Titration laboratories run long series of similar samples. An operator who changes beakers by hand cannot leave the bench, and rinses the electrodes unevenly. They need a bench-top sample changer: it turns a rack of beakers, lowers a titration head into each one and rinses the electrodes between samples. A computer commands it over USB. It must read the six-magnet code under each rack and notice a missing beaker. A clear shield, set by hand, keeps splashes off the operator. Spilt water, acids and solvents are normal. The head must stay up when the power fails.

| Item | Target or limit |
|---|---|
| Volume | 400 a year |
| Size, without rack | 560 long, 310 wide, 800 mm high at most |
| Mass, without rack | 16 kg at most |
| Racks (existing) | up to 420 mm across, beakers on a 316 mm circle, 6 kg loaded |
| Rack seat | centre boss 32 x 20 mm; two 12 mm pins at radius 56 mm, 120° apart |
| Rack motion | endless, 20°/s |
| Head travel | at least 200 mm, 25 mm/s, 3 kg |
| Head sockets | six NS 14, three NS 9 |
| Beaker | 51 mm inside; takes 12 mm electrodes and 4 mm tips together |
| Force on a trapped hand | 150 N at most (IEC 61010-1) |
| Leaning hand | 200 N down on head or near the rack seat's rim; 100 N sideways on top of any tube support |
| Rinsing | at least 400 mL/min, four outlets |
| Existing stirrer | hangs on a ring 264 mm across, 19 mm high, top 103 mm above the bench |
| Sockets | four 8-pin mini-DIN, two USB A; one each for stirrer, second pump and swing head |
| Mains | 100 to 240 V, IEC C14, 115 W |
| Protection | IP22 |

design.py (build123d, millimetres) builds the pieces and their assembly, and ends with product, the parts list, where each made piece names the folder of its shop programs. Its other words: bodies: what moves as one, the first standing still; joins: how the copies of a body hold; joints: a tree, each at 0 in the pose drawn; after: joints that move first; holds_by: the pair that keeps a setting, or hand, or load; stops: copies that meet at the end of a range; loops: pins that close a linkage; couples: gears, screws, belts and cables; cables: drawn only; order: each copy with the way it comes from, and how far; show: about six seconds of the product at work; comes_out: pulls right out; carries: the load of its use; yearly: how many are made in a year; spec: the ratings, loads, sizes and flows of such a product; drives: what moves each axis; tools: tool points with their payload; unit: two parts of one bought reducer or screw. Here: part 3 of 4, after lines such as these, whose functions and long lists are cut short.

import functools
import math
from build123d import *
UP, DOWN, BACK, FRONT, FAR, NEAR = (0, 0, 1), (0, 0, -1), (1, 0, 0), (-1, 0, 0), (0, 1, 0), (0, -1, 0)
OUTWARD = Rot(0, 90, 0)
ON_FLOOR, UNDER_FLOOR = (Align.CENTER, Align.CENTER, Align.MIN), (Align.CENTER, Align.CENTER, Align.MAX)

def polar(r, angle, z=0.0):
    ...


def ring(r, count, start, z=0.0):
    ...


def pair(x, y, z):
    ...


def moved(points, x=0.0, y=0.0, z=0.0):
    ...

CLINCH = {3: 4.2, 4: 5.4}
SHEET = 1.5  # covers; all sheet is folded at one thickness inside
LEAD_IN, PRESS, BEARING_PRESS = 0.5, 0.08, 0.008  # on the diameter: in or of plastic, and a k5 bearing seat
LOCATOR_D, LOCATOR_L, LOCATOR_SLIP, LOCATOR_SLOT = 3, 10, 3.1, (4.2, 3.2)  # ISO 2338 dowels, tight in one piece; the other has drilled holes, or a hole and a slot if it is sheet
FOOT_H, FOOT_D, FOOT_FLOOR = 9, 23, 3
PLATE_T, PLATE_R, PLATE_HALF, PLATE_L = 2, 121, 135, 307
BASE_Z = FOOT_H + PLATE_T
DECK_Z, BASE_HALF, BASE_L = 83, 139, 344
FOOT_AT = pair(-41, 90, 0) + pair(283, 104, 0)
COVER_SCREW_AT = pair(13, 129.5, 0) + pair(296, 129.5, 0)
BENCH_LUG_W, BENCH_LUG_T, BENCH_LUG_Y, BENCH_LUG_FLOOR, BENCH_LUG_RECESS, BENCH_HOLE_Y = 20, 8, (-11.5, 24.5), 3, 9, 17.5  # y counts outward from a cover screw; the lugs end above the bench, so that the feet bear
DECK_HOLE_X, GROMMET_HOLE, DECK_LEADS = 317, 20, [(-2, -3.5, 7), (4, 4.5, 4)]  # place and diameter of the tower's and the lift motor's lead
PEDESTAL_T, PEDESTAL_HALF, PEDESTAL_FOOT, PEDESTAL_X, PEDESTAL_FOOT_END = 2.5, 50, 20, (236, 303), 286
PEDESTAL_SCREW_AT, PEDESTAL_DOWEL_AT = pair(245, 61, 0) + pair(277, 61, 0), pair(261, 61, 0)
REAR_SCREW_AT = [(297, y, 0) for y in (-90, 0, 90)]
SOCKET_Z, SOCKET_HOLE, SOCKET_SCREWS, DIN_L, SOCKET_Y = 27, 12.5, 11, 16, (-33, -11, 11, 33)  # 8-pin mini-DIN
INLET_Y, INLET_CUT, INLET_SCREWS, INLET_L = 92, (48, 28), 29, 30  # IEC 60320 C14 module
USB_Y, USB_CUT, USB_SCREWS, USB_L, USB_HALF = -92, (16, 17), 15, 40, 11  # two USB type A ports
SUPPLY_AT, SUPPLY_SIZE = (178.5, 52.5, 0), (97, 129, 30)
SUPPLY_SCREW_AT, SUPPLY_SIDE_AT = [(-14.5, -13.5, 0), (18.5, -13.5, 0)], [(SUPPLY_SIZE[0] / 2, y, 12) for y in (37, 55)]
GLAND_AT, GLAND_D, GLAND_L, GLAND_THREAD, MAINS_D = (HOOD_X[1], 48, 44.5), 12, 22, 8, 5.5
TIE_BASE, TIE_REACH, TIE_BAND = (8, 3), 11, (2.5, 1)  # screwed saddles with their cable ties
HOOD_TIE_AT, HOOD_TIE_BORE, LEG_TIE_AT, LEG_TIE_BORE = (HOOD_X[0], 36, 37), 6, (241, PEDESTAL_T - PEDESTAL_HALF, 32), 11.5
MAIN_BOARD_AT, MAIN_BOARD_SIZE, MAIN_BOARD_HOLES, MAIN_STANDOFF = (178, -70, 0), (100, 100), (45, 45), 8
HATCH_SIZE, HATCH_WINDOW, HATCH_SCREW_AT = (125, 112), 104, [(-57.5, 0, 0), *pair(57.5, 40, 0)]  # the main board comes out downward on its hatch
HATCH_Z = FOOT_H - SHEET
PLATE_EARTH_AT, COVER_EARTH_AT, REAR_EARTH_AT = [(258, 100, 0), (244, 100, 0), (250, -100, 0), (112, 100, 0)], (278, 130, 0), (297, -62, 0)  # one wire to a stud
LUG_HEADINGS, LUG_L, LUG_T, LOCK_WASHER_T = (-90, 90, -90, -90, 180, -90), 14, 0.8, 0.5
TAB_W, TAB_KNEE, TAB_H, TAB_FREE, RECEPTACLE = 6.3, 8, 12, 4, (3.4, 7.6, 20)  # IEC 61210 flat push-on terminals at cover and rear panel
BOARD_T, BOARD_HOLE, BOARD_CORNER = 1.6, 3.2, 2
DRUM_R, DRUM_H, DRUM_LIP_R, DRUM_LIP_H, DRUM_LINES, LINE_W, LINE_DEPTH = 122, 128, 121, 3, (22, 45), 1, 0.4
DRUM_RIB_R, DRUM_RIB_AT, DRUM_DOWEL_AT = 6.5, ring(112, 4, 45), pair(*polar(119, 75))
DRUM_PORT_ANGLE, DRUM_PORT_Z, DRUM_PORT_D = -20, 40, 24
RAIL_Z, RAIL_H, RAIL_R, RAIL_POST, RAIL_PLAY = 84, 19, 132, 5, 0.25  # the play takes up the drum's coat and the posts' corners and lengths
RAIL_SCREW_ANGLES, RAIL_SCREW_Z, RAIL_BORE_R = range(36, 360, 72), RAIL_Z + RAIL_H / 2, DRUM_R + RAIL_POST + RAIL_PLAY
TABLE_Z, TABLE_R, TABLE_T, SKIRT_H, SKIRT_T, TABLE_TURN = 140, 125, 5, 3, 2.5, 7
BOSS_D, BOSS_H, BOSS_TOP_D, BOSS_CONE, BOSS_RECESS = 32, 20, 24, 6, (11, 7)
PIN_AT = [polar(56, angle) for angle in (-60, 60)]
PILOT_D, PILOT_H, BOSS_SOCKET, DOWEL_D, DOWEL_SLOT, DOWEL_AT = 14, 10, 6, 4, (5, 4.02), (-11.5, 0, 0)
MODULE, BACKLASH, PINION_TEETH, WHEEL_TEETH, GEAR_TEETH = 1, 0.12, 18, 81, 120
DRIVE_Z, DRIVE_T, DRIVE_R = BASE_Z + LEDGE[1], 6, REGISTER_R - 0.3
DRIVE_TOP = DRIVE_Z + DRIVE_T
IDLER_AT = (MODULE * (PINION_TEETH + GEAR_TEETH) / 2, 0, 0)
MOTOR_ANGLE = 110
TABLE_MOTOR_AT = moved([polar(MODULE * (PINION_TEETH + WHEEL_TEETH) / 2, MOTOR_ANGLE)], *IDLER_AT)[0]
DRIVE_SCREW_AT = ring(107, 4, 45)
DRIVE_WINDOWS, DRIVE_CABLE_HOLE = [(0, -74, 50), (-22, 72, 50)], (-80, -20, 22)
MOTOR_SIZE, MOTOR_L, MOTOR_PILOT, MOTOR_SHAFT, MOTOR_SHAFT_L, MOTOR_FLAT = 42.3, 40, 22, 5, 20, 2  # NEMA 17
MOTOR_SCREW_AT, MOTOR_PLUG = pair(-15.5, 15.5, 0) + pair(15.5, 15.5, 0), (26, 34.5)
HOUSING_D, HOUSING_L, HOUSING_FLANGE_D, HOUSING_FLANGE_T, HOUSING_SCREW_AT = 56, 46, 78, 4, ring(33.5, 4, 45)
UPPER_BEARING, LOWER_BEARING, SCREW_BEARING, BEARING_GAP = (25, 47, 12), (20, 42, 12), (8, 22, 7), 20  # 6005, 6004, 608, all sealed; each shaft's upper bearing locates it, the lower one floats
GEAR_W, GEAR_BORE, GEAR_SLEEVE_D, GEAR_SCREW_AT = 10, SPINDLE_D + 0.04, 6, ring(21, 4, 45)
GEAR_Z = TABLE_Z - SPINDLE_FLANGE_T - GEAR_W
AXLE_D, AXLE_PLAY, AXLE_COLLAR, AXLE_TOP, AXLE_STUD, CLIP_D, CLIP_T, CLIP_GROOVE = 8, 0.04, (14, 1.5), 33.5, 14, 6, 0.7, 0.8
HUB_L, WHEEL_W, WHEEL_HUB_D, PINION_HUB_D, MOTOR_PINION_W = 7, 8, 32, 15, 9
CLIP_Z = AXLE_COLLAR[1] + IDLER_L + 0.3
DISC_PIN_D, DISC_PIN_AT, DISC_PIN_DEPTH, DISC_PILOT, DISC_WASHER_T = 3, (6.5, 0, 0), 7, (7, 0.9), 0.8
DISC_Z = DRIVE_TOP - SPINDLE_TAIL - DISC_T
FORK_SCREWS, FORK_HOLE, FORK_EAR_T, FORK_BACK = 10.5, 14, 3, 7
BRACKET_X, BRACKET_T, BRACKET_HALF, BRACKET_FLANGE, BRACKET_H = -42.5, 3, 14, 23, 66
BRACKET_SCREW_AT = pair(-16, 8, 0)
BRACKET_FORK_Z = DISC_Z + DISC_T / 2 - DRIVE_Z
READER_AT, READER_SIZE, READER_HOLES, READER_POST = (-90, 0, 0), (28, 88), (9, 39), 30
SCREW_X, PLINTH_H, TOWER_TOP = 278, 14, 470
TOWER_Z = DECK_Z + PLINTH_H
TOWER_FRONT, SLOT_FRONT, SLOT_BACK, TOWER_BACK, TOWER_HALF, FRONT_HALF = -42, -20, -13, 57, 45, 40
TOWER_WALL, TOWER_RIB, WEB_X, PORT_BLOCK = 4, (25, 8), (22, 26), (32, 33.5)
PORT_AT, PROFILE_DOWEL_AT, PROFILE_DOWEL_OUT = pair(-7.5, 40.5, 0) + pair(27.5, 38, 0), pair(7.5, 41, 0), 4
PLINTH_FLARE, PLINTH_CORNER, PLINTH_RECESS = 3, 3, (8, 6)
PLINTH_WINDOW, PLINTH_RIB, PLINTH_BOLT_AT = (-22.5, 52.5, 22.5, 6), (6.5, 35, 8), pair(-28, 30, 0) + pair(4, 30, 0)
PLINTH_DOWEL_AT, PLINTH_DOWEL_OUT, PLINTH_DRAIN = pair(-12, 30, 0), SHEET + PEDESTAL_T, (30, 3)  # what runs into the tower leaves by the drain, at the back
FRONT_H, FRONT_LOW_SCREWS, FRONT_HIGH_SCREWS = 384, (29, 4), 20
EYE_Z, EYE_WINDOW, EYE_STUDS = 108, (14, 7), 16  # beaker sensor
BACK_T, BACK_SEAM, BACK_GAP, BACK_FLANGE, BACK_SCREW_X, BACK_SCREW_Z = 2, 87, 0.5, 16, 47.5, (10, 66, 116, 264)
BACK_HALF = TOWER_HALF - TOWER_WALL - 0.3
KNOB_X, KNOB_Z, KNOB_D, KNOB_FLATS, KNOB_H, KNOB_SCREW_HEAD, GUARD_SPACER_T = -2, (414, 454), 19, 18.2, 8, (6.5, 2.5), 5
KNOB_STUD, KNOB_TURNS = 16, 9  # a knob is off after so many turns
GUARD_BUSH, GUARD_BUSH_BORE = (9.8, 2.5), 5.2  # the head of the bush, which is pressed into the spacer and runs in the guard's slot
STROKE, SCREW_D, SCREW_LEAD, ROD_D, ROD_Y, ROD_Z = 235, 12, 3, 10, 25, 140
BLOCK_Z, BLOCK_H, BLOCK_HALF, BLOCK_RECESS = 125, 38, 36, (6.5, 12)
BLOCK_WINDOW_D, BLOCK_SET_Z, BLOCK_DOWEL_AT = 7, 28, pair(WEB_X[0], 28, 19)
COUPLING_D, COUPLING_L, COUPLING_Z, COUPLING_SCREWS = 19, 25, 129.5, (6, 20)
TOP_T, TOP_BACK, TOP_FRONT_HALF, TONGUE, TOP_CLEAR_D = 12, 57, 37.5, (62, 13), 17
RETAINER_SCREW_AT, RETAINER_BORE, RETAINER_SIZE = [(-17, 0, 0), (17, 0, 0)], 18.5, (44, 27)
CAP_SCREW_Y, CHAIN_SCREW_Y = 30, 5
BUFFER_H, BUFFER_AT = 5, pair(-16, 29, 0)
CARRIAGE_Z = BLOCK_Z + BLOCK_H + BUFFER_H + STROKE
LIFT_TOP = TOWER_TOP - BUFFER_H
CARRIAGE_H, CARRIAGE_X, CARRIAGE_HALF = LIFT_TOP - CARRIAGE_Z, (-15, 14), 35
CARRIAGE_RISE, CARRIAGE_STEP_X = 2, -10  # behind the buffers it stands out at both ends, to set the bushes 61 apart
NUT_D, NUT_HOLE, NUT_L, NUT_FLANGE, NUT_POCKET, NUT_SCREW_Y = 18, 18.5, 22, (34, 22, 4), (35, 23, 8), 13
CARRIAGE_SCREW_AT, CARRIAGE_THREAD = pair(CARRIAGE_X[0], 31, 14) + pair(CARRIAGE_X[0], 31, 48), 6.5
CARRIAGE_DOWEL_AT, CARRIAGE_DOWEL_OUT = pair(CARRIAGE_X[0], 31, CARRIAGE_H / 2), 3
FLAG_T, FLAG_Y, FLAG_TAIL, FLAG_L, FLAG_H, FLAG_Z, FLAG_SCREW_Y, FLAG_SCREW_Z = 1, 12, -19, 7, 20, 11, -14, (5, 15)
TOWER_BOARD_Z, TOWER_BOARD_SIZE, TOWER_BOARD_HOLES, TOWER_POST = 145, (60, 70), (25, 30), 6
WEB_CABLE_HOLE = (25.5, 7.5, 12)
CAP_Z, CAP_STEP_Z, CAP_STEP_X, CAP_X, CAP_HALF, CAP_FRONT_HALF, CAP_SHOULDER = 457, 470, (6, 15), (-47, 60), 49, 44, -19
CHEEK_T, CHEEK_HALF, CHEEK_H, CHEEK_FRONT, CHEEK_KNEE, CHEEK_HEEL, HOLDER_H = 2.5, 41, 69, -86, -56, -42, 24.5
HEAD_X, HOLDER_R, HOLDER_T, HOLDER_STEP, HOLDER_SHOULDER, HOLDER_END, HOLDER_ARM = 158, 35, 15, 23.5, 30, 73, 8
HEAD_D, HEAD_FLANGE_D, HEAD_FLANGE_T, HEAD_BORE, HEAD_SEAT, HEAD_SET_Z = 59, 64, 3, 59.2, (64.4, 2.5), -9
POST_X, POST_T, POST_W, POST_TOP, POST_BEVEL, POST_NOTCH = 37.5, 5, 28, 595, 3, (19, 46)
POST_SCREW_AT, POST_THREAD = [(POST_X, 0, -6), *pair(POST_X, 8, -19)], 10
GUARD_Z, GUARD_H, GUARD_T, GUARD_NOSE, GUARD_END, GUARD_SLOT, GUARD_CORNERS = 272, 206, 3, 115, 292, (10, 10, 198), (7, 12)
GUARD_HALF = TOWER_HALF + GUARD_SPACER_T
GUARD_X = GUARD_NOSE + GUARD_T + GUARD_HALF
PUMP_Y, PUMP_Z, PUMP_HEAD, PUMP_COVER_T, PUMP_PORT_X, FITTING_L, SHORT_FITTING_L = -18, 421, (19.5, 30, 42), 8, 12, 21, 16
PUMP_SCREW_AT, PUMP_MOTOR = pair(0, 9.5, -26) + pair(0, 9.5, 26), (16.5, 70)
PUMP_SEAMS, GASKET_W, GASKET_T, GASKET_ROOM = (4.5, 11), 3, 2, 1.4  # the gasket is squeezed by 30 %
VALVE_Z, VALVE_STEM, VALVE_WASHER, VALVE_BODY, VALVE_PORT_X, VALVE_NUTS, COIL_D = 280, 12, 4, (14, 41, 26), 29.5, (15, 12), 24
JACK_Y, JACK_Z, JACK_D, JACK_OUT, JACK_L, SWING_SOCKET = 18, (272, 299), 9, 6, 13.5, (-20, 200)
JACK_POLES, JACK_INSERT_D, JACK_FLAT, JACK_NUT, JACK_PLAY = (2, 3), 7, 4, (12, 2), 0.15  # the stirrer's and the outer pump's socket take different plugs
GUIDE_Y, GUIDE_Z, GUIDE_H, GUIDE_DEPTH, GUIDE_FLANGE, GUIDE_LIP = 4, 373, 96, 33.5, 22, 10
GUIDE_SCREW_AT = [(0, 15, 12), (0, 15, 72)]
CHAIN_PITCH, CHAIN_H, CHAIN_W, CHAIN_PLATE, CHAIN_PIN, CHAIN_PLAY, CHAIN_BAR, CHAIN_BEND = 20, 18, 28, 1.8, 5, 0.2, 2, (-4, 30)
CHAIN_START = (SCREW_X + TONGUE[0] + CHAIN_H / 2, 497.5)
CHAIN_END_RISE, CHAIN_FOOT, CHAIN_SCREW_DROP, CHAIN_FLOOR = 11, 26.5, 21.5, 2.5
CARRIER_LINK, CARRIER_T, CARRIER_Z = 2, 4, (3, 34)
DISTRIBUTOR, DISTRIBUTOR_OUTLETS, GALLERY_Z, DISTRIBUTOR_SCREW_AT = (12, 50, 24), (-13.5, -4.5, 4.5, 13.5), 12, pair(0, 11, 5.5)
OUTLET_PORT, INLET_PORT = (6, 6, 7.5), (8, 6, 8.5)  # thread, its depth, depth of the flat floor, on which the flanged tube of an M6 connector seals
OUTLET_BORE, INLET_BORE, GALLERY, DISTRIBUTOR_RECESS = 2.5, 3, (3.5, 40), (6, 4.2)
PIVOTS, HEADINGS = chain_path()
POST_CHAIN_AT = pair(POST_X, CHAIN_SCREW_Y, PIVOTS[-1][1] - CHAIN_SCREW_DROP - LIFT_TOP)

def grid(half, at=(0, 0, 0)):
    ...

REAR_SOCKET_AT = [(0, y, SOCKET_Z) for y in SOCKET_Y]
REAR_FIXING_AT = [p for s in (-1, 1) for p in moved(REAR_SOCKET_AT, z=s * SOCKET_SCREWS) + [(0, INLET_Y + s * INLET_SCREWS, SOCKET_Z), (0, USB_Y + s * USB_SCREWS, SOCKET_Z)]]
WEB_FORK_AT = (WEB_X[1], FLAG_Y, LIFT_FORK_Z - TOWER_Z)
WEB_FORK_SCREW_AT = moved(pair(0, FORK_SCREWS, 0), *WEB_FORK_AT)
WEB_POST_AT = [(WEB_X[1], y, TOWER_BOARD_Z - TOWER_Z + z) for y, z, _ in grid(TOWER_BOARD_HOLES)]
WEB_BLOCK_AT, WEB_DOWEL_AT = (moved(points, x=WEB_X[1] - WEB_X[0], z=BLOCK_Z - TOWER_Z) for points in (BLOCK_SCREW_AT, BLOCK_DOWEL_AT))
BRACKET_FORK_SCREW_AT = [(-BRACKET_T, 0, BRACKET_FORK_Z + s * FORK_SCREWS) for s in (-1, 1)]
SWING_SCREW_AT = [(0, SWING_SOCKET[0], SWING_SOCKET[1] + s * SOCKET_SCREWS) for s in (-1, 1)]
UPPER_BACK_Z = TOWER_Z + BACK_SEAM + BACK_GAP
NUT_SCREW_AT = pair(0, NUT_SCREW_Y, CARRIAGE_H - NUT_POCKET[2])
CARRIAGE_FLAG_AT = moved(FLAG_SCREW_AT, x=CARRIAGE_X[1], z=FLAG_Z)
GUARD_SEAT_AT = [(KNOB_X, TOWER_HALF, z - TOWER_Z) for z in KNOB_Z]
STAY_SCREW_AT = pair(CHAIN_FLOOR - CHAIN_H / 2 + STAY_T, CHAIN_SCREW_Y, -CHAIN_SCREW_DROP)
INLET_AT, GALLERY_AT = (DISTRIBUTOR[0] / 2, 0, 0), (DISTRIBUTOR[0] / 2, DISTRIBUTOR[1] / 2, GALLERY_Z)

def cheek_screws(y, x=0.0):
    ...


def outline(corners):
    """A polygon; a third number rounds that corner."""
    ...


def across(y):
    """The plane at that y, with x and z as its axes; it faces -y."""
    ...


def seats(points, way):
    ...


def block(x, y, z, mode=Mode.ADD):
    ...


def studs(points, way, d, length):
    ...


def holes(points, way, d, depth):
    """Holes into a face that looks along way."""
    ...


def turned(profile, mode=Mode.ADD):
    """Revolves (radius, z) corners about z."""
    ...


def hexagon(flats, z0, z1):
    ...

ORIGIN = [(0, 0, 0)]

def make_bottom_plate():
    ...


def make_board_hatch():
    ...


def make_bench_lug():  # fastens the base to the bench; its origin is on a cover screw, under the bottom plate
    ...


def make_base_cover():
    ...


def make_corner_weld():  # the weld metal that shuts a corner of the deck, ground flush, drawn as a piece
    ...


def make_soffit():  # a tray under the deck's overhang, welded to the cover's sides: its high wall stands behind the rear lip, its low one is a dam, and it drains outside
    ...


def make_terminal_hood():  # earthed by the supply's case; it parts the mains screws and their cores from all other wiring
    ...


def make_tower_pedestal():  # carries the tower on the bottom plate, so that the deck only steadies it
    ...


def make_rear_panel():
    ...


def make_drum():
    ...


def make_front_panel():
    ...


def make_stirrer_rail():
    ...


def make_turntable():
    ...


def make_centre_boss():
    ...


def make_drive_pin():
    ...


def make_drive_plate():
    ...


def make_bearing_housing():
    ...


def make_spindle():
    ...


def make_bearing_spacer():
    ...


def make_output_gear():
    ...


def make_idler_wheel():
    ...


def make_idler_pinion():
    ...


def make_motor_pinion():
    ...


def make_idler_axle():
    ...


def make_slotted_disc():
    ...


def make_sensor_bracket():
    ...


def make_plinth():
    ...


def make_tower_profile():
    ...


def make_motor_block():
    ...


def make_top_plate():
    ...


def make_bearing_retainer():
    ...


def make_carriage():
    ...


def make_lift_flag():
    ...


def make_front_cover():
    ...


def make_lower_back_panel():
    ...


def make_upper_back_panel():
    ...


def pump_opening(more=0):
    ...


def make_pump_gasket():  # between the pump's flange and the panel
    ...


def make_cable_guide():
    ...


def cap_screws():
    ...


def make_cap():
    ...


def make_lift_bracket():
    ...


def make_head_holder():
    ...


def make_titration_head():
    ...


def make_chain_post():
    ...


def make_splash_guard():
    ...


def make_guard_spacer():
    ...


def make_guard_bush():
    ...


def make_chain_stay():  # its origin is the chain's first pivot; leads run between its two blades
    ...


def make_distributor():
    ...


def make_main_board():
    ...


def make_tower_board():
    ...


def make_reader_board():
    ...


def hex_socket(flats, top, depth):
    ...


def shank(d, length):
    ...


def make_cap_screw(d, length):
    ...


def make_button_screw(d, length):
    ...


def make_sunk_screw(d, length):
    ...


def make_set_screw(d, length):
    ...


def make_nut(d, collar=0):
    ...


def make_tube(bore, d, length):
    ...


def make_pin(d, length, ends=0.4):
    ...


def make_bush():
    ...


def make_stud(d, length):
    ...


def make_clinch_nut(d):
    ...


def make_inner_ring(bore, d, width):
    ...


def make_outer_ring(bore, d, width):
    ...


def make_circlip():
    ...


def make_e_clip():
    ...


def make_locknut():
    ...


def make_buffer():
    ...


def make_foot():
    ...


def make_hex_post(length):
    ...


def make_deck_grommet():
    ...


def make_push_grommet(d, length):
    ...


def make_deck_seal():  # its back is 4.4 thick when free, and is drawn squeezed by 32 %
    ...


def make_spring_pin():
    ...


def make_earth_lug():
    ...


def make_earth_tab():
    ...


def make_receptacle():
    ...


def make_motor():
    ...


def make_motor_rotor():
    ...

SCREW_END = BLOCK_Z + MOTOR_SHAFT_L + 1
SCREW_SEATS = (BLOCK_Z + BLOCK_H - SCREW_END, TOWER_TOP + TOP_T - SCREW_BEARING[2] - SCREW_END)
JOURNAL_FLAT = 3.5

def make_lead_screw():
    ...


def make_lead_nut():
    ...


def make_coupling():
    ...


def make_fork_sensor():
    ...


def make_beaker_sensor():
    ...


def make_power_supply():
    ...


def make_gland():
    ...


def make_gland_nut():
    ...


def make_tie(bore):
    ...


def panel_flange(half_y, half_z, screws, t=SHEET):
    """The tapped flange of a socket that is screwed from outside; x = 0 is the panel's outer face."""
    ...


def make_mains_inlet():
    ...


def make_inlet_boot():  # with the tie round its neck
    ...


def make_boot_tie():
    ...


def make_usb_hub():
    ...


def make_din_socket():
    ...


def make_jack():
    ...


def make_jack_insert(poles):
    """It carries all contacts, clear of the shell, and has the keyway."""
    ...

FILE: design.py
def make_jack_nut():
    d, high = JACK_NUT
    with BuildPart() as part:
        Cylinder(d / 2, high, align=ON_FLOOR)
        holes(ORIGIN, DOWN, JACK_D, high)
        block((-0.5, 0.5), (-d / 2, d / 2), (high / 2, high), Mode.SUBTRACT)
    return part.part


def make_pump_motor():
    y = PUMP_HEAD[1] / 2
    with BuildPart() as part:
        block((-28, -BACK_T), (1 - y, y - 1), (-16, 16))
        panel_flange(y + GASKET_W, 31, PUMP_SCREW_AT, BACK_T)
        extrude(Plane.YZ.offset(-BACK_T) * (pump_opening(GASKET_W) - pump_opening()), -GASKET_ROOM, mode=Mode.SUBTRACT)
        studs([(-PUMP_MOTOR[0], 0, 0)], DOWN, 23, PUMP_MOTOR[1])
    return part.part


def make_pump_head():
    x, y, z = PUMP_HEAD[0], PUMP_HEAD[1] / 2, PUMP_HEAD[2] / 2
    with BuildPart() as part:
        extrude(Plane.XZ * outline([(-BACK_T, -z), (x, -z), (x, z - 3), (x - 3, z), (-BACK_T, z)]), y, both=True)
        fillet(part.edges().filter_by(Axis.X), 1)
        for s in (-1, 1):
            block((PUMP_SEAMS[0], PUMP_SEAMS[0] + 0.4), (s * y, s * (y - 0.3)), (-z, z), Mode.SUBTRACT)
            block((PUMP_SEAMS[0], x), (s * y, s * (y - 0.3)), (PUMP_SEAMS[1], PUMP_SEAMS[1] + 0.4), Mode.SUBTRACT)
        for way in (UP, DOWN):
            holes([(PUMP_PORT_X, 0, way[2] * z)], way, 8, 7)
        holes([(PUMP_PORT_X, 0, z)], UP, 4, 2 * z)
    return part.part


def make_pump_cover():
    x, y, z = PUMP_HEAD[0], PUMP_HEAD[1] / 2 - 1, PUMP_HEAD[2] / 2
    with BuildPart() as part:
        extrude(Plane.XZ * outline([(x, -z), (x + PUMP_COVER_T, -z), (x + PUMP_COVER_T, z - 4), (x + PUMP_COVER_T - 4, z), (x - 3, z), (x, z - 3)]), y, both=True)
    return part.part


def union_nut(z0, z1, d):
    """The fluted nut that grips a tube."""
    turned([(0, z0), (d / 2, z0), (d / 2, z1 - 1.5), (d / 2 - 1.5, z1), (0, z1)])
    holes(ring(d / 2 + 0.2, 10, 0, z1), UP, 1.4, z1 - z0 - 2)


@functools.cache
def make_tube_fitting(length, d):
    with BuildPart() as part:
        studs(ORIGIN, DOWN, 8, 5)
        hexagon(d - 2, 0, length - 12)
        union_nut(length - 12, length, d)
        holes([(0, 0, length)], UP, 4, length + 5)
        holes([(0, 0, length)], UP, 6, 8)
    return part.part


def make_valve_body():
    x0, x1, size = VALVE_BODY
    with BuildPart() as part:
        extrude(Plane.XZ * outline([(x0, -size / 2), (x1, -size / 2), (x1, size / 2, 4), (x0, size / 2)]), size / 2, both=True)
        for way, length in zip((UP, DOWN), VALVE_NUTS):
            studs([(VALVE_PORT_X, 0, way[2] * size / 2)], way, 13, length)
            fillet(part.edges().sort_by(Axis(ORIGIN[0], way))[-1], 2)
            holes([(VALVE_PORT_X, 0, way[2] * (size / 2 + length))], way, 6, 8)
        holes([(VALVE_PORT_X, 0, size)], UP, 4, 2 * size)
        holes([(x0, 0, 0)], FRONT, 18, 6)
    return part.part


def make_valve_stem():
    with BuildPart() as part:
        hexagon(22, VALVE_WASHER, VALVE_WASHER + 7)
        turned([(r, VALVE_WASHER + z) for r, z in ((0, 0), (11, 0), (13, 1.2), (13, 5.8), (11, 7), (0, 7))], Mode.INTERSECT)
        turned([(0, -14), (VALVE_STEM / 2, -14), (VALVE_STEM / 2, VALVE_WASHER), (9, VALVE_WASHER), (9, VALVE_BODY[0] + 6), (0, VALVE_BODY[0] + 6)])
    return part.part


def make_valve_washer():
    with BuildPart() as part:
        turned([(VALVE_STEM / 2 + 0.15, 0), (10, 0), (10, VALVE_WASHER - 1.5), (12, VALVE_WASHER - 1.5), (12, VALVE_WASHER - 0.7), (10, VALVE_WASHER), (VALVE_STEM / 2 + 0.15, VALVE_WASHER)])
    return part.part


def make_blanking_plug():
    m, thread, floor = OUTLET_PORT
    with BuildPart() as part:
        turned([(0, -floor), (0.39 * m, -floor), (0.39 * m, 0.5 - thread), (m / 2, 1 - thread), (m / 2, 0), (0, 0)])
        hex_socket(3, 0, 2.5)
    return part.part


def make_valve_coil():
    with BuildPart() as part:
        studs([(0, 0, -BACK_T)], DOWN, COIL_D, 25)
        holes([(0, 0, -BACK_T)], UP, VALVE_STEM, 14)
    return part.part


def make_guard_knob():
    r = KNOB_D / 2
    with BuildPart() as part:
        turned([(0, 0), (r, 0), (r, KNOB_H - 1), (r - 1, KNOB_H), (0, KNOB_H)])
        with BuildSketch():
            RegularPolygon(KNOB_FLATS / 2, 8, major_radius=False, rotation=22.5)
        extrude(amount=KNOB_H, mode=Mode.INTERSECT)
        holes(ORIGIN, DOWN, 5, KNOB_H)
        holes([(0, 0, KNOB_H)], UP, *KNOB_SCREW_HEAD)
    return part.part


def make_knob_screw():
    d, high = KNOB_SCREW_HEAD
    with BuildPart() as part:
        turned([*shank(5, KNOB_STUD), (2.5, KNOB_H - high), (d / 2, KNOB_H - high), (d / 2, KNOB_H - 0.3), (0, KNOB_H - 0.3)])
        with Locations((0, 0, KNOB_H)):
            Box(d, 1, high, rotation=(0, 0, 45), mode=Mode.SUBTRACT)
    return part.part


def chain_plates(z, end, outer):
    """The two side plates that reach from end to the pivot at z; the outer ones have its holes, the inner ones its pins."""
    r, face = CHAIN_H / 2, CHAIN_W / 2 - (0 if outer else CHAIN_PLATE + CHAIN_PLAY)
    for way in (NEAR, FAR):
        y = way[1] * (face - CHAIN_PLATE)
        block((-r, r), (y, way[1] * face), (z, end))
        studs([(0, y, z)], way, CHAIN_H, CHAIN_PLATE)
        if outer:
            holes([(0, way[1] * face, z)], way, CHAIN_PIN + CHAIN_PLAY, CHAIN_PLATE)
        else:
            studs([(0, way[1] * face, z)], way, CHAIN_PIN, CHAIN_PLATE - 0.3)


CHAIN_INSIDE = CHAIN_W / 2 - 2 * CHAIN_PLATE - CHAIN_PLAY
CHAIN_CLEAR = CHAIN_H / 2 + CHAIN_PLAY
CHAIN_MIDDLE = (CHAIN_CLEAR, CHAIN_PITCH - CHAIN_CLEAR)


def chain_stops(low, high, middle):
    """The lid, on +x, stops a link straight and the bar, on -x, stops it bent; each ends short of the pivots at low and high, if there are any."""
    r = CHAIN_H / 2
    for s in (-1, 1):
        block((-r, r), (s * CHAIN_INSIDE, s * CHAIN_W / 2), middle)
    for x, angle in (((r - CHAIN_BAR, r), -CHAIN_BEND[0]), ((-r, CHAIN_BAR - r), CHAIN_BEND[1])):
        gap = r * math.tan(math.radians(angle / 2))
        block(x, (-CHAIN_INSIDE, CHAIN_INSIDE), (middle[0] if low is None else low + gap, middle[1]))
        if high is not None:
            block(x, (CHAIN_PLAY - CHAIN_INSIDE, CHAIN_INSIDE - CHAIN_PLAY), (middle[1], high - gap))


def chain_link():
    """Pins at the origin, holes one pitch up."""
    chain_plates(0, CHAIN_MIDDLE[1], False)
    chain_plates(CHAIN_PITCH, CHAIN_MIDDLE[0], True)
    chain_stops(0, CHAIN_PITCH, CHAIN_MIDDLE)


def make_chain_link():
    with BuildPart() as part:
        chain_link()
    return part.part


CARRIER_FACE = CHAIN_H / 2 + CARRIER_T
CARRIER_SCREW_AT = moved(DISTRIBUTOR_SCREW_AT, x=CARRIER_FACE, z=CARRIER_Z[0])


def make_carrier_link():
    r = CHAIN_H / 2
    with BuildPart() as part:
        chain_link()
        block((r + 0.8, CARRIER_FACE), (-CHAIN_W / 2, CHAIN_W / 2), CARRIER_Z)
        block((r, CARRIER_FACE), (-CHAIN_W / 2, CHAIN_W / 2), (CARRIER_Z[0] + 2, CHAIN_PITCH - 4))
        holes(CARRIER_SCREW_AT, BACK, 3, CARRIER_T + 2)
    return part.part


def chain_foot(way, rise, inside, outside):
    """The sloping foot of an end bracket, along way from its pivot, with its floor that far under the pivot."""
    r = CHAIN_H / 2
    side = [(-rise, way * CHAIN_CLEAR), (r - 2, way * CHAIN_CLEAR), (r - 2, way * 13), (9 - rise, way * CHAIN_FOOT), (-rise, way * CHAIN_FOOT)]
    for y in (-inside, outside):
        extrude(across(y) * outline(side), outside - inside)
    block((-rise, CHAIN_FLOOR - rise), (-inside, inside), (way * CHAIN_CLEAR, way * CHAIN_FOOT))
    holes(pair(-rise, CHAIN_SCREW_Y, way * CHAIN_SCREW_DROP), FRONT, 3.2, CHAIN_FLOOR)


def make_fixed_chain_end():
    with BuildPart() as part:
        chain_plates(0, -CHAIN_MIDDLE[1], True)
        chain_stops(None, 0, (-CHAIN_MIDDLE[1], -CHAIN_MIDDLE[0]))
        chain_foot(-1, CHAIN_H / 2, CHAIN_INSIDE, CHAIN_W / 2)
    return part.part


def make_moving_chain_end():
    with BuildPart() as part:
        chain_plates(0, CHAIN_MIDDLE[1], False)
        chain_stops(0, None, CHAIN_MIDDLE)
        chain_foot(1, CHAIN_END_RISE, CHAIN_INSIDE, CHAIN_W / 2)
    return part.part


# ---------------------------------------------------------------- places


def meshing(turn, teeth, mate, toward):
    """The turn at which a gear with mate teeth meshes with one that stands at turn, seen from that one toward it."""
    return (toward + 180 - 180 / mate + (toward - turn) * teeth / mate) % (360 / mate)


IDLER_TURN = meshing(TABLE_TURN, GEAR_TEETH, PINION_TEETH, 0)
PINION_TURN = meshing(IDLER_TURN, WHEEL_TEETH, PINION_TEETH, MOTOR_ANGLE) + 80
TABLE = Rot(0, 0, TABLE_TURN)
IDLER = Pos(IDLER_AT[0], 0, DRIVE_TOP + AXLE_COLLAR[1]) * Rot(0, 0, IDLER_TURN)
TABLE_MOTOR = Pos(*TABLE_MOTOR_AT[:2], DRIVE_Z)
PINION = TABLE_MOTOR * Pos(0, 0, DRIVE_T + 1) * Rot(0, 0, PINION_TURN)
TOWER, PROFILE, BLOCK, TOP = (Pos(SCREW_X, 0, z) for z in (0, TOWER_Z, BLOCK_Z, TOWER_TOP))
CARRIAGE, HOLDER, REAR = Pos(SCREW_X, 0, CARRIAGE_Z), Pos(HEAD_X, 0, LIFT_TOP), Pos(PLATE_L, 0, BASE_Z)
PANEL = Pos(SCREW_X + TOWER_BACK, 0, 0)
PUMP, VALVE = PANEL * Pos(0, PUMP_Y, PUMP_Z), PANEL * Pos(0, PUMP_Y, VALVE_Z)
COUPLING = TOWER * Pos(0, 0, COUPLING_Z) * Rot(0, 0, 180)
LINKS = [Pos(x, 0, z) * Rot(0, heading, 0) for (x, z), heading in zip(PIVOTS, HEADINGS)]
MANIFOLD = LINKS[CARRIER_LINK] * Pos(CARRIER_FACE, 0, CARRIER_Z[0])
SUPPLY, INLET = Pos(*SUPPLY_AT[:2], BASE_Z), REAR * Pos(0, INLET_Y, SOCKET_Z)
HOOD_TIE, LEG_TIE = SUPPLY * Location(Plane(HOOD_TIE_AT, x_dir=UP, z_dir=FRONT)), Pos(0, 0, BASE_Z) * Location(Plane(LEG_TIE_AT, x_dir=UP, z_dir=FAR))
DECK_CORNERS = [Pos(x, s * (BASE_HALF - 2 * SHEET), DECK_Z - 2 * SHEET) * Rot(0, 0, turn) for x, s, turn in ((2 * SHEET, -1, 180), (2 * SHEET, 1, 90), (BASE_L - 2 * SHEET, -1, -90), (BASE_L - 2 * SHEET, 1, 0))]
JACKS = [PANEL * Pos(0, JACK_Y, z) * OUTWARD for z in JACK_Z]
HATCH = Pos(*MAIN_BOARD_AT[:2], HATCH_Z)
EARTH_STUDS = moved(PLATE_EARTH_AT, z=FOOT_H) + moved([COVER_EARTH_AT, REAR_EARTH_AT], z=BASE_Z)
EARTH_SEATS = moved(PLATE_EARTH_AT, z=BASE_Z) + moved([COVER_EARTH_AT, REAR_EARTH_AT], z=BASE_Z + SHEET)
LUGS = [Pos(at) * Rot(0, 0, heading) for at, heading in zip(moved(EARTH_SEATS, z=LOCK_WASHER_T), LUG_HEADINGS)]
LUG_COUNT = len(PLATE_EARTH_AT)
RECEPTACLES = [at * Pos(TAB_KNEE - LUG_T / 2, 0, TAB_FREE) for at in LUGS[LUG_COUNT:]]
LOWER_BEARING_Z = DRIVE_TOP - UPPER_BEARING[2] - BEARING_GAP - LOWER_BEARING[2]
SCREW_BEARING_Z = (SCREW_END + SCREW_SEATS[0] - SCREW_BEARING[2], SCREW_END + SCREW_SEATS[1])


def placed(part, points, way, on=Pos()):
    return [on * at * part for at in seats(points, way)]


def dowels(points, way, out, on=Pos()):
    """Dowels that stand out so far from a face that looks along way."""
    return placed(Pos(0, 0, out - LOCATOR_L) * make_pin(LOCATOR_D, LOCATOR_L, 0.3), points, way, on)


def on_sides(part, points, on=Pos(), inward=False):
    """Copies on the near side, then on the far side; the points are those of the far side."""
    return [copy for s in (-1, 1) for copy in placed(part, [(x, s * y, z) for x, y, z in points], (0, -s if inward else s, 0), on)]


if __name__ == "__main__":
    m3x6, m4x10, nut3, nut4 = make_button_screw(3, 6), make_button_screw(4, 10), make_clinch_nut(3), make_clinch_nut(4)
    motor, rotor, fork, buffer, din, link = make_motor(), make_motor_rotor(), make_fork_sensor(), make_buffer(), make_din_socket(), make_chain_link()
    assembly = Compound(children=[
        Pos(0, 0, FOOT_H) * make_bottom_plate(),  # Bottom plate-1
        *placed(nut4, moved(FOOT_AT, z=BASE_Z), UP),  # Foot nut
        *placed(make_foot(), moved(FOOT_AT, z=FOOT_H), UP),  # Foot
        *placed(m4x10, moved(FOOT_AT, z=FOOT_H - FOOT_FLOOR), DOWN),  # Foot screw
        HATCH * make_board_hatch(),  # Board hatch-1
        *placed(nut3, moved(HATCH_SCREW_AT, z=SHEET + PLATE_T), UP, HATCH),  # Hatch nut
        *placed(m3x6, HATCH_SCREW_AT, DOWN, HATCH),  # Hatch screw
        *placed(make_tube(3, CLINCH[3], MAIN_STANDOFF), grid(MAIN_BOARD_HOLES), UP, HATCH),  # Board standoff
        HATCH * Pos(0, 0, MAIN_STANDOFF) * make_main_board(),  # Main board-1
        *placed(m3x6, moved(grid(MAIN_BOARD_HOLES), z=MAIN_STANDOFF + BOARD_T), UP, HATCH),  # Main board screw
        *placed(make_stud(4, 10), EARTH_STUDS, UP),  # Earth stud
        *placed(make_tube(4.3, 8, LOCK_WASHER_T), EARTH_SEATS, UP),  # Earth washer
        *[at * make_earth_lug() for at in LUGS[:LUG_COUNT]],  # Earth lug
        *[at * make_earth_tab() for at in LUGS[LUG_COUNT:]],  # Earth tab
        *[at * make_receptacle() for at in RECEPTACLES],  # Earth receptacle
        *placed(make_nut(4), moved(EARTH_SEATS, z=LOCK_WASHER_T + LUG_T), UP),  # Earth nut
        SUPPLY * make_power_supply(),  # Power supply-1
        SUPPLY * make_terminal_hood(),  # Terminal hood-1
        *placed(make_button_screw(3, 5), moved(SUPPLY_SIDE_AT, x=SHEET), BACK, SUPPLY),  # Hood screw
        SUPPLY * Pos(GLAND_AT) * OUTWARD * Rot(0, 0, 30) * make_gland(),  # Mains gland-1
        SUPPLY * Pos(GLAND_AT) * OUTWARD * Pos(0, 0, -SHEET - 5) * Rot(0, 0, 30) * make_gland_nut(),  # Gland nut-1
        HOOD_TIE * make_tie(HOOD_TIE_BORE),  # Supply wire tie-1
        LEG_TIE * make_tie(LEG_TIE_BORE),  # Tower lead tie-1
        *[at * Pos(0, 0, TIE_BASE[1]) * m3x6 for at in (HOOD_TIE, LEG_TIE)],  # Tie screw
        *placed(make_button_screw(3, 5), moved(SUPPLY_SCREW_AT, *SUPPLY_AT[:2], FOOT_H), DOWN),  # Supply screw
        Pos(0, 0, BASE_Z) * make_drum(),  # Drum-1
        *placed(m4x10, moved(DRUM_RIB_AT, z=FOOT_H), DOWN),  # Drum screw
        *dowels(moved(DRUM_DOWEL_AT, z=BASE_Z), DOWN, PLATE_T),  # Drum dowel
        *placed(make_push_grommet(DRUM_PORT_D, 8), [polar(DRUM_R, DRUM_PORT_ANGLE, BASE_Z + DRUM_PORT_Z)], polar(1, DRUM_PORT_ANGLE)),  # Drum grommet
        Pos(0, 0, BASE_Z) * make_front_panel(),  # Front panel-1

        Pos(0, 0, BASE_Z) * make_base_cover(),  # Base cover-1
        Pos(0, 0, BASE_Z) * make_soffit(),  # Soffit-1
        *[at * make_corner_weld() for at in DECK_CORNERS],  # Corner weld
        Pos(0, 0, DECK_Z - SHEET / 2) * make_deck_seal(),  # Deck seal-1
        *placed(nut4, moved(COVER_SCREW_AT, z=BASE_Z + SHEET), UP),  # Cover nut
        *[Pos(x, y, FOOT_H) * Rot(0, 0, 0 if y > 0 else 180) * make_bench_lug() for x, y, _ in COVER_SCREW_AT],  # Bench lug
        *placed(m4x10, moved(COVER_SCREW_AT, z=FOOT_H - BENCH_LUG_FLOOR), DOWN),  # Cover screw
        Pos(DECK_HOLE_X, 0, DECK_Z) * make_deck_grommet(),  # Deck grommet-1
        Pos(SCREW_X, 0, BASE_Z) * make_tower_pedestal(),  # Tower pedestal-1
        *placed(nut4, moved(PEDESTAL_SCREW_AT, z=BASE_Z + PEDESTAL_T), UP),  # Pedestal nut
        *placed(m4x10, moved(PEDESTAL_SCREW_AT, z=FOOT_H), DOWN),  # Pedestal screw
        *dowels(moved(PEDESTAL_DOWEL_AT, z=BASE_Z), DOWN, PLATE_T),  # Pedestal dowel
        *placed(make_cap_screw(6, 16), moved(PLINTH_BOLT_AT, z=DECK_Z - SHEET - PEDESTAL_T), DOWN, TOWER),  # Tower bolt
        REAR * make_rear_panel(),  # Rear panel-1
        *placed(nut4, moved(REAR_SCREW_AT, z=BASE_Z + SHEET), UP),  # Rear panel nut
        *placed(m4x10, moved(REAR_SCREW_AT, z=FOOT_H), DOWN),  # Rear panel screw
        INLET * make_mains_inlet(),  # Mains inlet-1
        INLET * make_inlet_boot(),  # Inlet boot-1
        INLET * make_boot_tie(),  # Boot tie-1
        REAR * Pos(0, USB_Y, SOCKET_Z) * make_usb_hub(),  # USB hub-1
        *[REAR * Pos(at) * din for at in REAR_SOCKET_AT],  # Bus socket
        *placed(m3x6, REAR_FIXING_AT, BACK, REAR),  # Socket screw
        Pos(0, 0, RAIL_Z) * make_stirrer_rail(),  # Stirrer rail-1
        *[placed(make_hex_post(RAIL_POST), [polar(DRUM_R, a, RAIL_SCREW_Z)], polar(1, a))[0] for a in RAIL_SCREW_ANGLES],  # Rail post
        *[placed(make_sunk_screw(3, 8), [polar(RAIL_R, a, RAIL_SCREW_Z)], polar(1, a))[0] for a in RAIL_SCREW_ANGLES],  # Rail screw

        Pos(0, 0, DRIVE_Z) * make_drive_plate(),  # Drive plate-1
        Pos(*DRIVE_CABLE_HOLE[:2], DRIVE_TOP) * make_push_grommet(DRIVE_CABLE_HOLE[2], DRIVE_T + 1),  # Plate grommet-1
        *placed(make_cap_screw(4, 12), moved(DRIVE_SCREW_AT, z=DRIVE_TOP), UP),  # Drive plate screw
        Pos(0, 0, DRIVE_TOP) * make_bearing_housing(),  # Bearing housing-1
        *placed(m4x10, moved(HOUSING_SCREW_AT, z=DRIVE_TOP + HOUSING_FLANGE_T), UP),  # Housing screw
        Pos(0, 0, DRIVE_TOP - UPPER_BEARING[2]) * make_outer_ring(*UPPER_BEARING),  # Upper bearing outer ring-1
        Pos(0, 0, DRIVE_TOP - UPPER_BEARING[2]) * make_inner_ring(*UPPER_BEARING),  # Upper bearing inner ring-1
        Pos(0, 0, LOWER_BEARING_Z) * make_outer_ring(*LOWER_BEARING),  # Lower bearing outer ring-1
        Pos(0, 0, LOWER_BEARING_Z) * make_inner_ring(*LOWER_BEARING),  # Lower bearing inner ring-1
        Pos(0, 0, LOWER_BEARING_Z + LOWER_BEARING[2]) * make_bearing_spacer(),  # Bearing spacer-1
        Pos(0, 0, DRIVE_TOP) * make_circlip(),  # Circlip-1
        TABLE * Pos(0, 0, DRIVE_TOP) * make_spindle(),  # Spindle-1
        Pos(0, 0, LOWER_BEARING_Z - 6) * make_locknut(),  # Spindle locknut-1
        TABLE * Pos(0, 0, GEAR_Z) * make_output_gear(),  # Output gear-1
        *placed(make_tube(4.3, GEAR_SLEEVE_D + PRESS, GEAR_W), moved(GEAR_SCREW_AT, z=GEAR_Z), UP, TABLE),  # Gear sleeve
        *placed(make_cap_screw(4, 14), moved(GEAR_SCREW_AT, z=GEAR_Z), DOWN, TABLE),  # Gear screw
        Pos(IDLER_AT[0], 0, DRIVE_TOP) * make_idler_axle(),  # Idler axle-1
        *placed(make_nut(6), moved([IDLER_AT], z=DRIVE_Z), DOWN),  # Axle nut
        Pos(IDLER_AT[0], 0, DRIVE_TOP + CLIP_Z + 0.05) * Rot(0, 0, 180) * make_e_clip(),  # Axle clip-1
        IDLER * make_idler_pinion(),  # Idler pinion-1
        IDLER * make_idler_wheel(),  # Idler wheel-1
        TABLE_MOTOR * Rot(0, 0, -90) * motor,  # Turntable motor-1
        TABLE_MOTOR * Rot(0, 0, PINION_TURN) * rotor,  # Turntable rotor-1
        *placed(make_cap_screw(3, 10), moved(MOTOR_SCREW_AT, z=DRIVE_T), UP, TABLE_MOTOR),  # Turntable motor screw
        PINION * make_motor_pinion(),  # Motor pinion-1
        *placed(make_set_screw(3, 5), [(MOTOR_FLAT + 5, 0, HUB_L / 2)], BACK, PINION),  # Pinion set screw
        TABLE * Pos(DISC_PIN_AT[0], 0, DISC_Z - 0.5) * make_spring_pin(),  # Disc dowel-1
        TABLE * Pos(0, 0, DISC_Z) * make_slotted_disc(),  # Slotted disc-1
        *placed(make_tube(4.3, 9, DISC_WASHER_T), [(0, 0, DISC_Z)], DOWN),  # Disc washer
        *placed(m4x10, [(0, 0, DISC_Z - DISC_WASHER_T)], DOWN),  # Disc screw
        Pos(BRACKET_X, 0, DRIVE_Z) * make_sensor_bracket(),  # Sensor bracket-1
        *placed(make_button_screw(4, 8), moved(BRACKET_SCREW_AT, x=BRACKET_X, z=DRIVE_Z - BRACKET_T), DOWN),  # Sensor bracket screw
        Pos(BRACKET_X - BRACKET_T, 0, DRIVE_Z + BRACKET_FORK_Z) * OUTWARD * fork,  # Turntable home switch-1
        *placed(m3x6, moved(BRACKET_FORK_SCREW_AT, x=BRACKET_X - FORK_EAR_T, z=DRIVE_Z), FRONT),  # Turntable switch screw
        *placed(make_hex_post(READER_POST), moved(grid(READER_HOLES, READER_AT), z=DRIVE_TOP), UP),  # Reader post
        Pos(READER_AT[0], 0, DRIVE_TOP + READER_POST) * make_reader_board(),  # Reader board-1
        *placed(m3x6, moved(grid(READER_HOLES, READER_AT), z=DRIVE_TOP + READER_POST + BOARD_T), UP),  # Reader screw
        TABLE * Pos(DOWEL_AT[0], 0, TABLE_Z - 5.5) * make_pin(DOWEL_D, 10),  # Turntable dowel-1
        TABLE * Pos(0, 0, TABLE_Z) * make_turntable(),  # Turntable-1
        *placed(make_drive_pin(), moved(PIN_AT, z=TABLE_Z + TABLE_T), UP, TABLE),  # Drive pin
        *placed(m4x10, moved(PIN_AT, z=TABLE_Z), DOWN, TABLE),  # Drive pin screw
        TABLE * Pos(0, 0, TABLE_Z + TABLE_T) * make_centre_boss(),  # Centre boss-1
        Pos(0, 0, TABLE_Z + TABLE_T + BOSS_H - BOSS_RECESS[1]) * make_cap_screw(6, 20),  # Boss screw-1

        Pos(SCREW_X, 0, DECK_Z) * make_plinth(),  # Plinth-1
        *placed(make_cap_screw(4, 16), moved(PORT_AT, z=DECK_Z + PLINTH_RECESS[1]), DOWN, TOWER),  # Plinth screw
        *dowels(moved(PLINTH_DOWEL_AT, z=DECK_Z), DOWN, PLINTH_DOWEL_OUT, TOWER),  # Plinth dowel
        *dowels(PROFILE_DOWEL_AT, UP, PROFILE_DOWEL_OUT, PROFILE),  # Profile dowel
        PROFILE * make_tower_profile(),  # Tower profile-1
        PROFILE * Pos(WEB_X[1], *WEB_CABLE_HOLE[:2]) * OUTWARD * make_push_grommet(WEB_CABLE_HOLE[2], TOWER_WALL + 1),  # Web grommet-1
        BLOCK * make_motor_block(),  # Motor block-1
        *placed(make_cap_screw(4, 12), WEB_BLOCK_AT, BACK, PROFILE),  # Block screw
        *dowels(BLOCK_DOWEL_AT, BACK, TOWER_WALL, BLOCK),  # Block dowel
        BLOCK * motor,  # Lift motor-1
        BLOCK * Rot(0, 0, 180) * rotor,  # Lift rotor-1
        *placed(make_cap_screw(3, 30), moved(MOTOR_SCREW_AT, z=BLOCK_H - BLOCK_RECESS[1]), UP, BLOCK),  # Lift motor screw
        COUPLING * make_coupling(),  # Coupling-1
        *placed(make_set_screw(4, 6), [(MOTOR_FLAT + 6, 0, COUPLING_SCREWS[0]), (JOURNAL_FLAT + 6, 0, COUPLING_SCREWS[1])], BACK, COUPLING),  # Coupling set screw
        *[TOWER * Pos(0, 0, z) * make_outer_ring(*SCREW_BEARING) for z in SCREW_BEARING_Z],  # Screw bearing outer ring
        *[TOWER * Pos(0, 0, z) * make_inner_ring(*SCREW_BEARING) for z in SCREW_BEARING_Z],  # Screw bearing inner ring
        TOWER * Pos(0, 0, SCREW_END) * Rot(0, 0, 180) * make_lead_screw(),  # Lead screw-1
        TOP * Pos(0, 0, TOP_T) * make_nut(8, 2.4),  # Screw locknut-1
        *placed(make_pin(ROD_D, TOWER_TOP + TOP_T - ROD_Z, LEAD_IN), pair(0, ROD_Y, ROD_Z), UP, TOWER),  # Guide rod
        *placed(make_set_screw(4, 12), pair(-ROD_D / 2 - 12, ROD_Y, BLOCK_SET_Z), FRONT, BLOCK),  # Lower rod screw
        *on_sides(make_set_screw(4, 12), [(0, ROD_Y + ROD_D / 2 + 12, TOP_T / 2)], TOP),  # Upper rod screw
        *placed(buffer, moved(BUFFER_AT, z=BLOCK_H), DOWN, BLOCK),  # Lower buffer
        *placed(buffer, BUFFER_AT, UP, TOP),  # Upper buffer
        TOP * make_top_plate(),  # Top plate-1
        *placed(make_cap_screw(4, 20), moved(PORT_AT, z=TOP_T), UP, TOP),  # Top plate screw
        *dowels(PROFILE_DOWEL_AT, DOWN, PROFILE_DOWEL_OUT, TOP),  # Top plate dowel
        TOP * Pos(0, 0, TOP_T) * make_bearing_retainer(),  # Bearing retainer-1
        *placed(make_button_screw(3, 8), moved(RETAINER_SCREW_AT, z=TOP_T + SHEET), UP, TOP),  # Retainer screw
        CARRIAGE * make_carriage(),  # Carriage-1
        *[bush for z, way in ((-CARRIAGE_RISE, DOWN), (CARRIAGE_H + CARRIAGE_RISE, UP)) for bush in placed(make_bush(), pair(0, ROD_Y, z), way, CARRIAGE)],  # Carriage bush
        *dowels(CARRIAGE_DOWEL_AT, FRONT, CARRIAGE_DOWEL_OUT, CARRIAGE),  # Carriage dowel
        CARRIAGE * Pos(0, 0, CARRIAGE_H - NUT_POCKET[2]) * make_lead_nut(),  # Lead nut-1
        *placed(make_cap_screw(3, 10), moved(NUT_SCREW_AT, z=NUT_FLANGE[2]), UP, CARRIAGE),  # Lead nut screw
        CARRIAGE * Pos(CARRIAGE_X[1], 0, FLAG_Z) * make_lift_flag(),  # Lift flag-1
        *placed(m3x6, moved(CARRIAGE_FLAG_AT, x=FLAG_T), BACK, CARRIAGE),  # Flag screw
        PROFILE * Location(Plane(WEB_FORK_AT, x_dir=FAR, z_dir=FRONT)) * fork,  # Lift home switch-1
        *placed(m3x6, moved(WEB_FORK_SCREW_AT, x=FORK_EAR_T), BACK, PROFILE),  # Lift switch screw
        *placed(make_hex_post(TOWER_POST), WEB_POST_AT, BACK, PROFILE),  # Tower board post
        TOWER * Location(Plane((WEB_X[1] + TOWER_POST, 0, TOWER_BOARD_Z), x_dir=FAR, z_dir=BACK)) * make_tower_board(),  # Tower board-1
        *placed(m3x6, moved(WEB_POST_AT, x=TOWER_POST + BOARD_T), BACK, PROFILE),  # Tower board screw
        PROFILE * Pos(TOWER_FRONT, 0, 0) * make_front_cover(),  # Front cover-1
        *placed(make_button_screw(3, 8), pair(TOWER_FRONT, *FRONT_LOW_SCREWS), FRONT, PROFILE),  # Front cover screw
        *placed(m3x6, pair(TOWER_FRONT, FRONT_HIGH_SCREWS, TOP_T / 2), FRONT, TOP),  # Front cover top screw
        *placed(make_stud(3, 8), pair(TOWER_FRONT, EYE_STUDS, EYE_Z), BACK, PROFILE),  # Sensor stud
        PROFILE * Pos(TOWER_FRONT + SHEET, 0, EYE_Z) * make_beaker_sensor(),  # Beaker sensor-1
        *placed(make_nut(3), pair(TOWER_FRONT + SHEET + 3, EYE_STUDS, EYE_Z), BACK, PROFILE),  # Sensor nut
        PANEL * Pos(0, 0, TOWER_Z + BACK_GAP) * make_lower_back_panel(),  # Lower back panel-1
        PANEL * Pos(0, 0, UPPER_BACK_Z) * make_upper_back_panel(),  # Upper back panel-1
        *on_sides(nut3, [(BACK_SCREW_X, BACK_HALF - BACK_T, z) for z in BACK_SCREW_Z], PROFILE, inward=True),  # Back panel nut
        *on_sides(make_sunk_screw(3, 8), [(BACK_SCREW_X, TOWER_HALF, z) for z in BACK_SCREW_Z], PROFILE),  # Back panel screw
        PUMP * make_pump_motor(),  # Pump motor-1
        PUMP * make_pump_head(),  # Pump head-1
        PUMP * make_pump_cover(),  # Pump cover-1
        PUMP * Location(Plane.YZ.offset(-BACK_T - GASKET_ROOM)) * make_pump_gasket(),  # Pump gasket-1
        *placed(make_button_screw(3, 5), PUMP_SCREW_AT, BACK, PUMP),  # Pump screw
        *[placed(make_tube_fitting(FITTING_L, 14), [(PUMP_PORT_X, 0, way[2] * PUMP_HEAD[2] / 2)], way, PUMP)[0] for way in (DOWN, UP)],  # Pump fitting
        VALVE * make_valve_body(),  # Valve body-1
        VALVE * OUTWARD * make_valve_stem(),  # Valve stem-1
        VALVE * OUTWARD * make_valve_washer(),  # Valve washer-1
        VALVE * OUTWARD * make_valve_coil(),  # Valve coil-1
        JACKS[0] * make_jack(),  # Stirrer socket-1
        JACKS[0] * make_jack_insert(JACK_POLES[0]),  # Stirrer socket insert-1
        JACKS[1] * make_jack(),  # Pump socket-1
        JACKS[1] * make_jack_insert(JACK_POLES[1]),  # Pump socket insert-1
        *[at * make_jack_nut() for at in JACKS],  # Tower socket nut
        PANEL * Pos(SHEET - BACK_T, *SWING_SOCKET) * din,  # Swing head socket-1
        *placed(m3x6, SWING_SCREW_AT, BACK, PANEL),  # Swing socket screw
        PANEL * Pos(0, GUIDE_Y, GUIDE_Z) * make_cable_guide(),  # Cable guide-1
        *placed(nut3, moved(GUIDE_SCREW_AT, -BACK_T, GUIDE_Y, GUIDE_Z), FRONT, PANEL),  # Cable guide nut
        *placed(m3x6, moved(GUIDE_SCREW_AT, SHEET, GUIDE_Y, GUIDE_Z), BACK, PANEL),  # Cable guide screw
        Pos(SCREW_X, 0, CAP_Z) * make_cap(),  # Cap-1
        *placed(make_sunk_screw(3, 8), moved(cap_screws(), z=CAP_Z), BACK, TOWER),  # Cap screw

        Pos(SCREW_X, 0, LIFT_TOP) * make_lift_bracket(),  # Lift bracket-1
        *placed(make_button_screw(4, 8), moved(CARRIAGE_SCREW_AT, x=-CHEEK_T), FRONT, CARRIAGE),  # Lift bracket screw
        HOLDER * make_head_holder(),  # Head holder-1
        *on_sides(m4x10, cheek_screws(CHEEK_HALF + CHEEK_T), Pos(SCREW_X, 0, LIFT_TOP)),  # Cheek screw
        HOLDER * Pos(0, 0, HEAD_FLANGE_T - HEAD_SEAT[1]) * make_titration_head(),  # Titration head-1
        *placed(make_set_screw(4, 6), [(0, HEAD_D / 2 + 6, HEAD_SET_Z)], FAR, HOLDER),  # Head set screw
        HOLDER * Pos(POST_X, 0, 0) * make_chain_post(),  # Chain post-1
        *placed(make_cap_screw(4, 12), moved(POST_SCREW_AT, x=POST_T), BACK, HOLDER),  # Post screw
        Pos(CHAIN_START[0], 0, CHAIN_START[1]) * make_fixed_chain_end(),  # Fixed chain end-1
        Pos(CHAIN_START[0], 0, CHAIN_START[1]) * make_chain_stay(),  # Chain stay-1
        *placed(make_button_screw(3, 8), moved(STAY_SCREW_AT, x=CHAIN_START[0], z=CHAIN_START[1]), BACK),  # Fixed end screw
        *[at * link for k, at in enumerate(LINKS) if k != CARRIER_LINK],  # Chain link
        LINKS[CARRIER_LINK] * make_carrier_link(),  # Carrier link-1
        Pos(PIVOTS[-1][0], 0, PIVOTS[-1][1]) * Rot(0, 180, 0) * make_moving_chain_end(),  # Moving chain end-1
        *placed(m3x6, moved(POST_CHAIN_AT, x=-CHAIN_FLOOR), FRONT, HOLDER),  # Moving end screw
        MANIFOLD * make_distributor(),  # Distributor-1
        *placed(make_cap_screw(3, 12), moved(DISTRIBUTOR_SCREW_AT, x=DISTRIBUTOR[0] - DISTRIBUTOR_RECESS[1]), BACK, MANIFOLD),  # Distributor screw
        *placed(make_blanking_plug(), [GALLERY_AT], FAR, MANIFOLD),  # Gallery plug
        *placed(make_tube_fitting(SHORT_FITTING_L, 12.5), [INLET_AT], DOWN, MANIFOLD),  # Distributor fitting
        *on_sides(make_guard_spacer(), GUARD_SEAT_AT, PROFILE),  # Guard spacer
        *on_sides(make_guard_bush(), moved(GUARD_SEAT_AT, y=GUARD_SPACER_T), PROFILE),  # Guard bush
        *on_sides(make_cap_screw(5, 16), [(KNOB_X, GUARD_HALF + GUARD_BUSH[1], KNOB_Z[0])], TOWER),  # Guard guide screw
        Pos(GUARD_X, 0, GUARD_Z) * make_splash_guard(),  # Splash guard-1
        *on_sides(make_guard_knob(), [(KNOB_X, GUARD_HALF + GUARD_T, KNOB_Z[1])], TOWER),  # Guard knob
        *on_sides(make_knob_screw(), [(KNOB_X, GUARD_HALF + GUARD_T, KNOB_Z[1])], TOWER),  # Guard knob screw
    ])

# ---------------------------------------------------------------- product

WHITE, BLACK, GREEN, BEIGE = "#e9eaec paint", "#1b1b1d anodised", "#00aaa5 plastic", "#d9c39b plastic"
ALUMINIUM, STAINLESS, ACETAL = "aluminium 6061-T6", "stainless steel 303", "acetal (POM)"
MADE = {
    "Bottom plate": ("galvanised steel DX51D", "zinc steel"), "Base cover": ("steel DC01", WHITE), "Tower pedestal": ("galvanised steel DX51D", "zinc steel"),
    "Rear panel": ("galvanised steel DX51D", "zinc steel"), "Drum": ("aluminium A356", WHITE), "Front panel": ("PC", GREEN), "Stirrer rail": (ALUMINIUM, BLACK),
    "Turntable": (ALUMINIUM, WHITE), "Centre boss": (STAINLESS, "stainless steel"), "Drive pin": (STAINLESS, "stainless steel"), "Drive plate": (ALUMINIUM, "aluminium"),
    "Bearing housing": (ALUMINIUM, "aluminium"), "Spindle": (STAINLESS, "stainless steel"), "Bearing spacer": (ALUMINIUM, "aluminium"),
    "Output gear": (ACETAL, "white plastic"), "Idler wheel": (ACETAL, "white plastic"), "Idler pinion": ("brass C360", "brass"), "Motor pinion": ("brass C360", "brass"),
    "Idler axle": (STAINLESS, "stainless steel"), "Slotted disc": ("stainless steel 304", "stainless steel"), "Sensor bracket": ("galvanised steel DX51D", "zinc steel"),
    "Plinth": (ALUMINIUM, WHITE), "Tower profile": ("aluminium 6063-T6", WHITE), "Motor block": (ALUMINIUM, "aluminium"), "Top plate": (ALUMINIUM, "aluminium"),
    "Bearing retainer": ("galvanised steel DX51D", "zinc steel"), "Carriage": (ALUMINIUM, "aluminium"), "Lift flag": ("stainless steel 304", "stainless steel"),
    "Front cover": ("aluminium 5052-H32", WHITE), "Lower back panel": ("aluminium 5052-H32", WHITE), "Upper back panel": ("aluminium 5052-H32", WHITE),
    "Cable guide": ("aluminium 5052-H32", WHITE), "Cap": ("PP", GREEN), "Lift bracket": ("aluminium 5052-H32", BLACK), "Head holder": (ALUMINIUM, BLACK),
    "Titration head": ("PP", "white plastic"), "Chain post": (ALUMINIUM, BLACK), "Splash guard": ("acrylic", "clear #00a884"), "Guard spacer": (ACETAL, "black plastic"),
    "Distributor": ("PPS-GF40", BEIGE),
    "Pump gasket": ("foam", "black rubber"),  # closed-cell EPDM
    "Main board": ("FR4", "green plastic"), "Tower board": ("FR4", "green plastic"), "Reader board": ("FR4", "green plastic"),
    "Board hatch": ("galvanised steel DX51D", "zinc steel"), "Soffit": ("steel DC01", WHITE), "Terminal hood": ("galvanised steel DX51D", "zinc steel"),
    "Chain stay": ("stainless steel 304", "stainless steel"), "Guard bush": (ACETAL, "black plastic"),
    "Bench lug": (ALUMINIUM, BLACK),
}
DOWELLED = {"Drum dowel": "Drum", "Pedestal dowel": "Tower pedestal", "Plinth dowel": "Plinth", "Profile dowel": "Plinth", "Block dowel": "Motor block", "Top plate dowel": "Top plate",
            "Carriage dowel": "Carriage"}  # each pair of dowels, and the piece that it is pressed into
